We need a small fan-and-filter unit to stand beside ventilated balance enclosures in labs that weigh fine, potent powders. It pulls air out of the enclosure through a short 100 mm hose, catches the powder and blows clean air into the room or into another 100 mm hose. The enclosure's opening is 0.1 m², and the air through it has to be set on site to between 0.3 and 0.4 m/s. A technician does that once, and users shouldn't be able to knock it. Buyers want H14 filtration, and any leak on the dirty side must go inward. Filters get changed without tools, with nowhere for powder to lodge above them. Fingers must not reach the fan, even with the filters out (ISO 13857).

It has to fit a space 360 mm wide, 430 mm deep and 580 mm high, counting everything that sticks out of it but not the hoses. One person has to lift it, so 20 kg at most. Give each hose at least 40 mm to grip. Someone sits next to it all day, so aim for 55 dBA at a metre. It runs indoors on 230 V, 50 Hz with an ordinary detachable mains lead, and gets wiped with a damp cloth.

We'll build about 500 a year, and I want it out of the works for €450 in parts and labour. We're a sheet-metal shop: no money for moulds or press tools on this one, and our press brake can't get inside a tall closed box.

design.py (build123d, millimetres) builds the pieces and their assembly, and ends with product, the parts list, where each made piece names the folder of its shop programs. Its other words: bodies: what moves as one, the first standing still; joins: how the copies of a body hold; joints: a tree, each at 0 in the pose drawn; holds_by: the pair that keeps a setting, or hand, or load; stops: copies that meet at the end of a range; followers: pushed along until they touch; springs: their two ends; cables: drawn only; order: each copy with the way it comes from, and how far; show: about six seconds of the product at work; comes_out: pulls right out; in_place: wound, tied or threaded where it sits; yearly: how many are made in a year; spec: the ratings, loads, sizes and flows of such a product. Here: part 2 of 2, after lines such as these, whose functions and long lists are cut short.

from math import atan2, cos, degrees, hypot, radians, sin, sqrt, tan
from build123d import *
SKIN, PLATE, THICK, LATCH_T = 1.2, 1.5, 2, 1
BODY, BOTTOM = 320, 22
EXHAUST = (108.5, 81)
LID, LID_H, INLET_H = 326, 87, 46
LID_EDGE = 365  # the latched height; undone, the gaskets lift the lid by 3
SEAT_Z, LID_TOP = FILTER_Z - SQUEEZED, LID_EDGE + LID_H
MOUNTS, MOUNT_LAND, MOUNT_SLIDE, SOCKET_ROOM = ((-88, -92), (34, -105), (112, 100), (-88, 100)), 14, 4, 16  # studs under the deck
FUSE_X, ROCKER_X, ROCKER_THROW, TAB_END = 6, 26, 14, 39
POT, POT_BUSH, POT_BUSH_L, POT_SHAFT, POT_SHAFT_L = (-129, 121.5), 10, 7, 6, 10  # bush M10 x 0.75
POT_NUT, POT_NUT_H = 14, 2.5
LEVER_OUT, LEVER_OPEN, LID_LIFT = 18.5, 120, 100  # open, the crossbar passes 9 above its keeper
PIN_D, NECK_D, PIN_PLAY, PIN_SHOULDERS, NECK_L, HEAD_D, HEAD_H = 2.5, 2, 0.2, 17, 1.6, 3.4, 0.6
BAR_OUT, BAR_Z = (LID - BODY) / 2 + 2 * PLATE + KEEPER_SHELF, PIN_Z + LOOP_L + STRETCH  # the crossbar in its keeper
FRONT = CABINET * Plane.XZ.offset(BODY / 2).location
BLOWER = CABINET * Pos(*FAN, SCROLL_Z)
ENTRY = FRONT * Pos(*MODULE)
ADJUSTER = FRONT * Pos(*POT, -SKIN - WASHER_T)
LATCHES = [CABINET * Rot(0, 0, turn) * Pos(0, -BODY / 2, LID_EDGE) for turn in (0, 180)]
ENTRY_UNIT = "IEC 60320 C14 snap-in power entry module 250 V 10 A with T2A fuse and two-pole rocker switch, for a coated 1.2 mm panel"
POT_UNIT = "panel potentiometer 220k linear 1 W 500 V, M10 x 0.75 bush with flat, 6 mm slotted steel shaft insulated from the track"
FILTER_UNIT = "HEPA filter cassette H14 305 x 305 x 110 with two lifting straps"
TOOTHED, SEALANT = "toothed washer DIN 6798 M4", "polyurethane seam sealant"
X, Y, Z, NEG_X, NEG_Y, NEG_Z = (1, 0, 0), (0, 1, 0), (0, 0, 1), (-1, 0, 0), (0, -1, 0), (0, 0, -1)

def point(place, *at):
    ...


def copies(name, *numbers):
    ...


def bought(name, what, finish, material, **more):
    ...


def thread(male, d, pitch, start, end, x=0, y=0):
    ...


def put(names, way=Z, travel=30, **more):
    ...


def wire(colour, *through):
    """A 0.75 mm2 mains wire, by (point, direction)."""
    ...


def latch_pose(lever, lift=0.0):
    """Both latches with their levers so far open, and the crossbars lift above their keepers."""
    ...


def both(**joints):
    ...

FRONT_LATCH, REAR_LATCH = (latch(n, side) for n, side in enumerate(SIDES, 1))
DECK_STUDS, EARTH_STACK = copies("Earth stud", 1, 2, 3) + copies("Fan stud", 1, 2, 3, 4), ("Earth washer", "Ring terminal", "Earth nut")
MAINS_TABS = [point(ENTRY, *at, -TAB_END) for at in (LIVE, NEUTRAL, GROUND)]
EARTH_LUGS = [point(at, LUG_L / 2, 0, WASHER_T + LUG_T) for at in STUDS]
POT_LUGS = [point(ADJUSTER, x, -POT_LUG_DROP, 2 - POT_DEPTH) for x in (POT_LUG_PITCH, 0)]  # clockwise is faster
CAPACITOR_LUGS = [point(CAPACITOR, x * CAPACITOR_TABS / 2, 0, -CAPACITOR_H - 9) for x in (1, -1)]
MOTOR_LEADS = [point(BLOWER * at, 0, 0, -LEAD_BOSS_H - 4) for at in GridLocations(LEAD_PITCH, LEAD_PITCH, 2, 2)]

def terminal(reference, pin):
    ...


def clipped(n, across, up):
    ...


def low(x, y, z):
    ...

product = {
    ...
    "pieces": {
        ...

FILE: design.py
        **bought("Filter frame", FILTER_UNIT, "aluminium", "aluminium", grams=800),
        **bought("HEPA filter", FILTER_UNIT, "white paper", "glass fibre paper", grams=600),
        **bought("Lifting strap", FILTER_UNIT, "black plastic", "PET", grams=3),
        **bought("Prefilter", "G4 prefilter pad 275 x 275 x 10", "white felt", "felt", grams=25),
        **bought("Entry module", ENTRY_UNIT, "#101010 plastic", "PA6 V0", grams=55),

        **bought("Rocker", ENTRY_UNIT, "#101010 plastic", "PA6 V0", grams=2),
        **bought("Mains pin", ENTRY_UNIT, "nickel", "brass", grams=2), **bought("Earth pin", ENTRY_UNIT, "nickel", "brass", grams=2),
        **bought("Potentiometer", POT_UNIT, "nickel", "zinc", grams=18, threads=[thread(True, POT_BUSH, 0.75, 0, POT_BUSH_L)]),
        **bought("Adjuster shaft", POT_UNIT, "steel", "steel", grams=2),
        **bought("Panel nut", "panel nut M10 x 0.75, 14 across flats", "nickel", "brass", grams=2,
                 threads=[thread(False, POT_BUSH, 0.75, 0, POT_NUT_H)]),
        **bought("Run capacitor", "motor run capacitor 6 uF 450 V with M8 stud", "white plastic", "PP", grams=50,
                 threads=[thread(True, 8, 1.25, 0, 12)]),
        **bought("Fan spacer", "steel spacer 4.3 x 8 x 5", "zinc steel", "steel", grams=1.4),
        **bought("Foot", "rubber foot 40 x 20 with M6 x 8 stud", "black rubber", "rubber", grams=25,  # moulded on its steel stud
                 threads=[thread(True, 6, 1, BOTTOM - THICK, BOTTOM - THICK + 8)]),
        **bought("Label", "self-adhesive polyester label 68 x 28", "#e6e0d6 plastic", "PET", grams=0.5),
        **bought("Ring terminal", "crimp ring terminal M4", "tin", "copper", grams=0.5),
        **bought("Base washer", TOOTHED, "zinc steel", "steel", grams=0.2), **bought("Ring washer", TOOTHED, "zinc steel", "steel", grams=0.2),
        **bought("Motor washer", TOOTHED, "zinc steel", "steel", grams=0.2), **bought("Earth washer", TOOTHED, "zinc steel", "steel", grams=0.2),
        **bought("Panel washer", "toothed panel washer 10.2 x 15 x 0.5", "zinc steel", "steel", grams=0.4),
        **bought("Cable clip", "self-adhesive cable clip 19 x 19 for a 7 mm bundle", "white plastic", "PA6", grams=1),
        **bought("Cabinet sealant", SEALANT, "grey plastic", "polyurethane", grams=18),  # beads gunned from a cartridge
        **bought("Lid sealant", SEALANT, "#d2cabd plastic", "polyurethane", grams=10),
        **{name: {"bought": size} for name, size in {
            "Base nut": "CLINCH M4", "Foot nut": "CLINCH M6", "Ring nut": "CLINCH M4", "Board standoff": "STANDOFF M3x10",
            "Base screw": "ISO7045 M4x6", "Ring screw": "ISO7380 M4x6", "Motor screw": "ISO7045 M4x8", "Board screw": "ISO7045 M3x6",
            "Board washer": "DIN137 M3", "Fan stud": "STUD M4x15", "Fan washer": "ISO7089 M4", "Fan nut": "ISO10511 M4",
            "Earth stud": "STUD M4x10", "Earth nut": "ISO10511 M4", "Capacitor nut": "ISO7040 M8", "Rivet": "RIVET 3x2.2"}.items()},
    },
    "bodies": {
        "cabinet": ["Front shell-1"],
        "lid": ["Lid-1", "Inlet spigot-1", "Pressure frame-1", "Keeper-1", "Keeper-2", "Lid sealant-1"],
        "rotor": ["Impeller-1"], "adjuster": ["Adjuster shaft-1"], "rocker": ["Rocker-1"],
        **FRONT_LATCH["bodies"], **REAR_LATCH["bodies"],
    },
    "joins": [
        ["Front shell-1", "Rear shell-1", "weld"], ["Exhaust spigot-1", "Front shell-1", "weld"],  # TIG
        *[[floor, shell, "weld"] for floor in ("Fan deck-1", "Filter seat-1") for shell in ("Front shell-1", "Rear shell-1")],  # spot welded
        ["Inlet spigot-1", "Lid-1", "weld"],  # TIG, like the corners of lid and pressure frame; weld metal is nowhere drawn
        *[[piece, "Lid-1", "weld"] for piece in ("Pressure frame-1", "Keeper-1", "Keeper-2")],  # spot welded
        ["Cabinet sealant-1", "Fan deck-1", "glue"], ["Cabinet sealant-2", "Filter seat-1", "glue"], ["Lid sealant-1", "Pressure frame-1", "glue"],
        ["Cable clip-1", "Scroll bottom-1", "glue"], ["Cable clip-2", "Scroll bottom-1", "glue"], ["Cable clip-3", "Front shell-1", "glue"],
        *[[plate, "Scroll wrapper-1", "weld"] for plate in ("Scroll top-1", "Scroll bottom-1", "Outlet flange-1")],  # TIG
        ["Filter gasket-1", "Filter frame-1", "glue"], ["Filter gasket-2", "Filter frame-1", "glue"],
        ["Lifting strap-1", "Filter frame-1", "glue"], ["Lifting strap-2", "Filter frame-1", "glue"],
        ["Inlet seal-1", "Inlet ring-1", "glue"], ["Outlet seal-1", "Outlet flange-1", "glue"], ["Label-1", "Front shell-1", "glue"],
        ["Filter gasket-2", "Filter seat-1", "rests"], ["Prefilter-1", "HEPA filter-1", "rests"],  # the latched lid presses the cassette down, and the air the pad
        ["Entry module-1", "Front shell-1", "snap"],
        *[[nut, sheet, "press"] for nuts, sheet in (
            (copies("Base nut", 1, 2, 3), "Front shell-1"), (copies("Base nut", 4, 5, 6), "Rear shell-1"),
            (copies("Foot nut", 1, 2, 3, 4), "Base plate-1"), (copies("Ring nut", 1, 2, 3, 4), "Scroll top-1"),
            (copies("Board standoff", 1, 2, 3, 4), "Scroll bottom-1"), (DECK_STUDS, "Fan deck-1"), (["Earth stud-4"], "Base plate-1")) for nut in nuts],
    ],
    "joints": [
        {"name": "lid", "type": "slide", "on": "cabinet", "moves": "lid", "at": low(0, 0, LID_EDGE), "axis": Z,
         "range": [0, LID_LIFT], "comes_out": True},
        *FRONT_LATCH["joints"], *REAR_LATCH["joints"],
        {"name": "fan", "type": "hinge", "on": "cabinet", "moves": "rotor", "at": point(BLOWER, 0, 0, 57), "axis": NEG_Z},
        {"name": "speed", "type": "hinge", "on": "cabinet", "moves": "adjuster", "at": point(ADJUSTER, 0, 0, 3), "axis": Y,
         "range": [-135, 135], "holds_by": ["Potentiometer-1", "Adjuster shaft-1"]},
        {"name": "switch", "type": "hinge", "on": "cabinet", "moves": "rocker", "at": point(ENTRY, ROCKER_X, 0, 0), "axis": NEG_X,
         "range": [0, ROCKER_THROW], "holds_by": ["Entry module-1", "Rocker-1"]},
    ],
    "stops": [{"joint": "lid", "at": 0, "between": ["Pressure frame-1", "Filter gasket-1"]},  # soft: the lid can follow the gaskets 2.5 further
              *FRONT_LATCH["stops"], *REAR_LATCH["stops"]],
    "followers": FRONT_LATCH["followers"] + REAR_LATCH["followers"],
    "springs": FRONT_LATCH["springs"] + REAR_LATCH["springs"],
    "cables": [  # ends on tabs have insulated receptacles, and soldered ends have heat-shrink sleeves
        wire("brown", (MAINS_TABS[0], Y), (low(-137, -20, 30), Y), (low(-100, 16, 32), X), (clipped(1, 1.3, 1.3), X),
             (low(-15, -3, 14), X), (low(45, -8, 14), X), (terminal("J1", 1), Y)),  # live
        wire("blue", (MAINS_TABS[1], Y), (low(-131, -20, 30), Y), (low(-100, 12, 34), X), (clipped(1, 1.3, -1.3), X),
             (low(-15, 0, 17), X), (low(40, -5, 17), X), (terminal("J1", 2), Y)),  # neutral
        wire("green", (MAINS_TABS[2], Y), (low(-130, -95, 60), Z), (EARTH_LUGS[0], Y)),  # earth to its stud
        wire("green", (EARTH_LUGS[1], Y), (low(-135, -20, 100), NEG_Z), (low(-105, -62, 34), X),
             (clipped(2, 0, 0), X), (low(-5, -45, 22), X), (MOTOR_LEADS[0], Z)),  # motor earth
        # base plate earth, with slack to lay the plate aside; the earthed deck and seat screen the lid from all wiring
        wire("green", (EARTH_LUGS[2], Y), (low(-128, 14, 90), NEG_Z), (low(-115, 30, 8), X), (low(-45, 65, 6), Y), (EARTH_LUGS[3], NEG_X)),
        wire("black", (terminal("J2", 2), NEG_Y), (low(22, -8, 23), NEG_X), (MOTOR_LEADS[1], Z)),  # main winding
        wire("blue", (terminal("J2", 1), NEG_Y), (low(35, -14, 23), NEG_X), (MOTOR_LEADS[3], Z)),  # common of both windings
        wire("black", (terminal("J2", 2), NEG_Y), (low(5, -10, 21), NEG_X), (CAPACITOR_LUGS[0], NEG_X)),  # to the run capacitor, from a twin ferrule
        wire("brown", (CAPACITOR_LUGS[1], X), (low(5, -36, 16), X), (MOTOR_LEADS[2], Z)),  # auxiliary winding
        wire("red", (POT_LUGS[0], NEG_Z), (clipped(3, -1.3, 0), Y), (low(-112, 18, 36), X), (clipped(1, -1.3, 1.3), X),
             (low(-12, 2, 27), X), (terminal("J3", 1), Y)),  # end of the track
        wire("red", (POT_LUGS[1], NEG_Z), (clipped(3, 1.3, 0), Y), (low(-112, 21, 39), X), (clipped(1, -1.3, -1.3), X),
             (low(-16, 5, 29), X), (terminal("J3", 2), Y)),  # wiper
    ],
    "order": [
        {"put": ["Front shell-1"]}, put(copies("Base nut", 1, 2, 3)), put("Exhaust spigot-1", NEG_Y),
        {"group": "deck", "steps": [{"put": ["Fan deck-1"]}, put(DECK_STUDS)]},
        put("@deck", Y, 200), put("Filter seat-1", Y, 200),
        {"group": "rear", "steps": [{"put": ["Rear shell-1"]}, put(copies("Base nut", 4, 5, 6))]},
        put("@rear", Y, 200),
        {"put": copies("Cabinet sealant", 1, 2), "in_place": "poured"},  # gunned in after coating
        *FRONT_LATCH["order"], *REAR_LATCH["order"], put("Cable clip-3", X),
        {"group": "adjuster", "steps": [{"put": ["Potentiometer-1", "Adjuster shaft-1"]}, put("Panel washer-1", NEG_Y)]},
        {"put": ["@adjuster"], "path": [[0, 15, 0], [40, 40, 0], [0, 0, -170]]}, put("Panel nut-1", NEG_Y),
        put(["Entry module-1", "Rocker-1", "Mains pin-1", "Mains pin-2", "Earth pin-1"], NEG_Y, 50),
        *[put(copies(name, 1, 2, 3), NEG_Z, 160) for name in EARTH_STACK],
        {"group": "scroll top", "steps": [{"put": ["Scroll top-1"]}, put(copies("Ring nut", 1, 2, 3, 4), NEG_Z)]},
        {"group": "blower", "steps": [
            {"put": ["Scroll bottom-1"]}, put(copies("Board standoff", 1, 2, 3, 4)),
            put("Scroll wrapper-1"), put("@scroll top"), put("Outlet flange-1", NEG_Y),
            put(["Motor-1", "Impeller-1"], Z, 120), *[put(copies(name, 1, 2, 3, 4), NEG_Z) for name in ("Motor washer", "Motor screw")],
            put("Inlet ring-1"), *[put(copies(name, 1, 2, 3, 4)) for name in ("Ring washer", "Ring screw")],
            put("Inlet seal-1"), put("Outlet seal-1", NEG_Y), put(copies("Cable clip", 1, 2), NEG_Z)]},
        put(copies("Fan spacer", 1, 2, 3, 4), NEG_Z, 160),  # from here to the feet, the cabinet stands upside down
        {"put": ["@blower"], "path": [[0, MOUNT_SLIDE, 0], [0, 0, -12], [-19, 18, 0], [0, 0, -160]]},
        *[put(copies(name, 1, 2, 3, 4), NEG_Z, 160) for name in ("Fan washer", "Fan nut")],
        put("Speed board-1", NEG_Z, 50), *[put(copies(name, 1, 2, 3, 4), NEG_Z) for name in ("Board washer", "Board screw")],
        {"put": ["Run capacitor-1"], "path": [[14, 0, 0], [0, 0, -50]]}, {"put": ["Capacitor nut-1"], "path": [[-13, 0, 0], [0, 0, -50]]},
        {"group": "base", "steps": [{"put": ["Base plate-1"]}, put(copies("Foot nut", 1, 2, 3, 4)), put("Earth stud-4", NEG_Z),
                                    *[put(f"{name}-4") for name in EARTH_STACK]]},
        put("@base", NEG_Z), *[put(copies(name, 1, 2, 3, 4, 5, 6), NEG_Z) for name in ("Base washer", "Base screw")],
        put(copies("Foot", 1, 2, 3, 4), NEG_Z),
        {"group": "cassette", "steps": [{"put": ["Filter frame-1", "HEPA filter-1", *copies("Lifting strap", 1, 2)]}, put("Filter gasket-1"), put("Filter gasket-2", NEG_Z)]},
        put("@cassette", Z, 120), put("Prefilter-1"),
        {"group": "lid", "steps": [{"put": ["Lid-1"]}, put("Inlet spigot-1"), put("Keeper-1", NEG_Y), put("Keeper-2", Y),
                                   put("Pressure frame-1", NEG_Z, 100), {"put": ["Lid sealant-1"], "in_place": "poured"}]},
        put("@lid", Z, 60), put("Label-1", NEG_Y),
    ],

    "show": [
        {"move": {"lid": 90}, "seconds": 0.6}, {"move": {"lid": 0}, "seconds": 0.6},
        {"move": both(lever=105, loop=45), "seconds": 0.7}, {"move": latch_pose(105), "seconds": 0.3},
        *[{"move": latch_pose(lever, 0.2), "seconds": 0.15} for lever in (90, 75, 60, 45, 30, 15)], {"move": latch_pose(0), "seconds": 0.2},
        {"move": {"switch": ROCKER_THROW}, "seconds": 0.3}, {"move": {"speed": 120, "fan": 720}, "seconds": 1},
        {"move": {"fan": 2880}, "seconds": 1.5, "steady": True},
    ],
    "spec": {
        "size": [LID, None, 520], "volts": 230, "watts": 240,
        "flows": [{"of": "air", "bar": 0.005, "in": low(0, 0, LID_TOP - 20), "out": point(FRONT, *EXHAUST, -20)}],  # behind each spigot
        "loads": [{"on": "Pivot pin-1", "newtons": 130, "way": Z},  # the pull of one latch on the tallest cassette
                  {"on": "Keeper-1", "newtons": 130, "way": NEG_Z,  # the lid's walls spread it along the whole gasket
                   "at": point(LATCHES[0], 0, -BAR_OUT, BAR_Z - PIN_D / 2)},
                  {"on": "Filter seat-1", "newtons": 300, "way": NEG_Z}],  # both latches, the lid and the cassette
    },
}
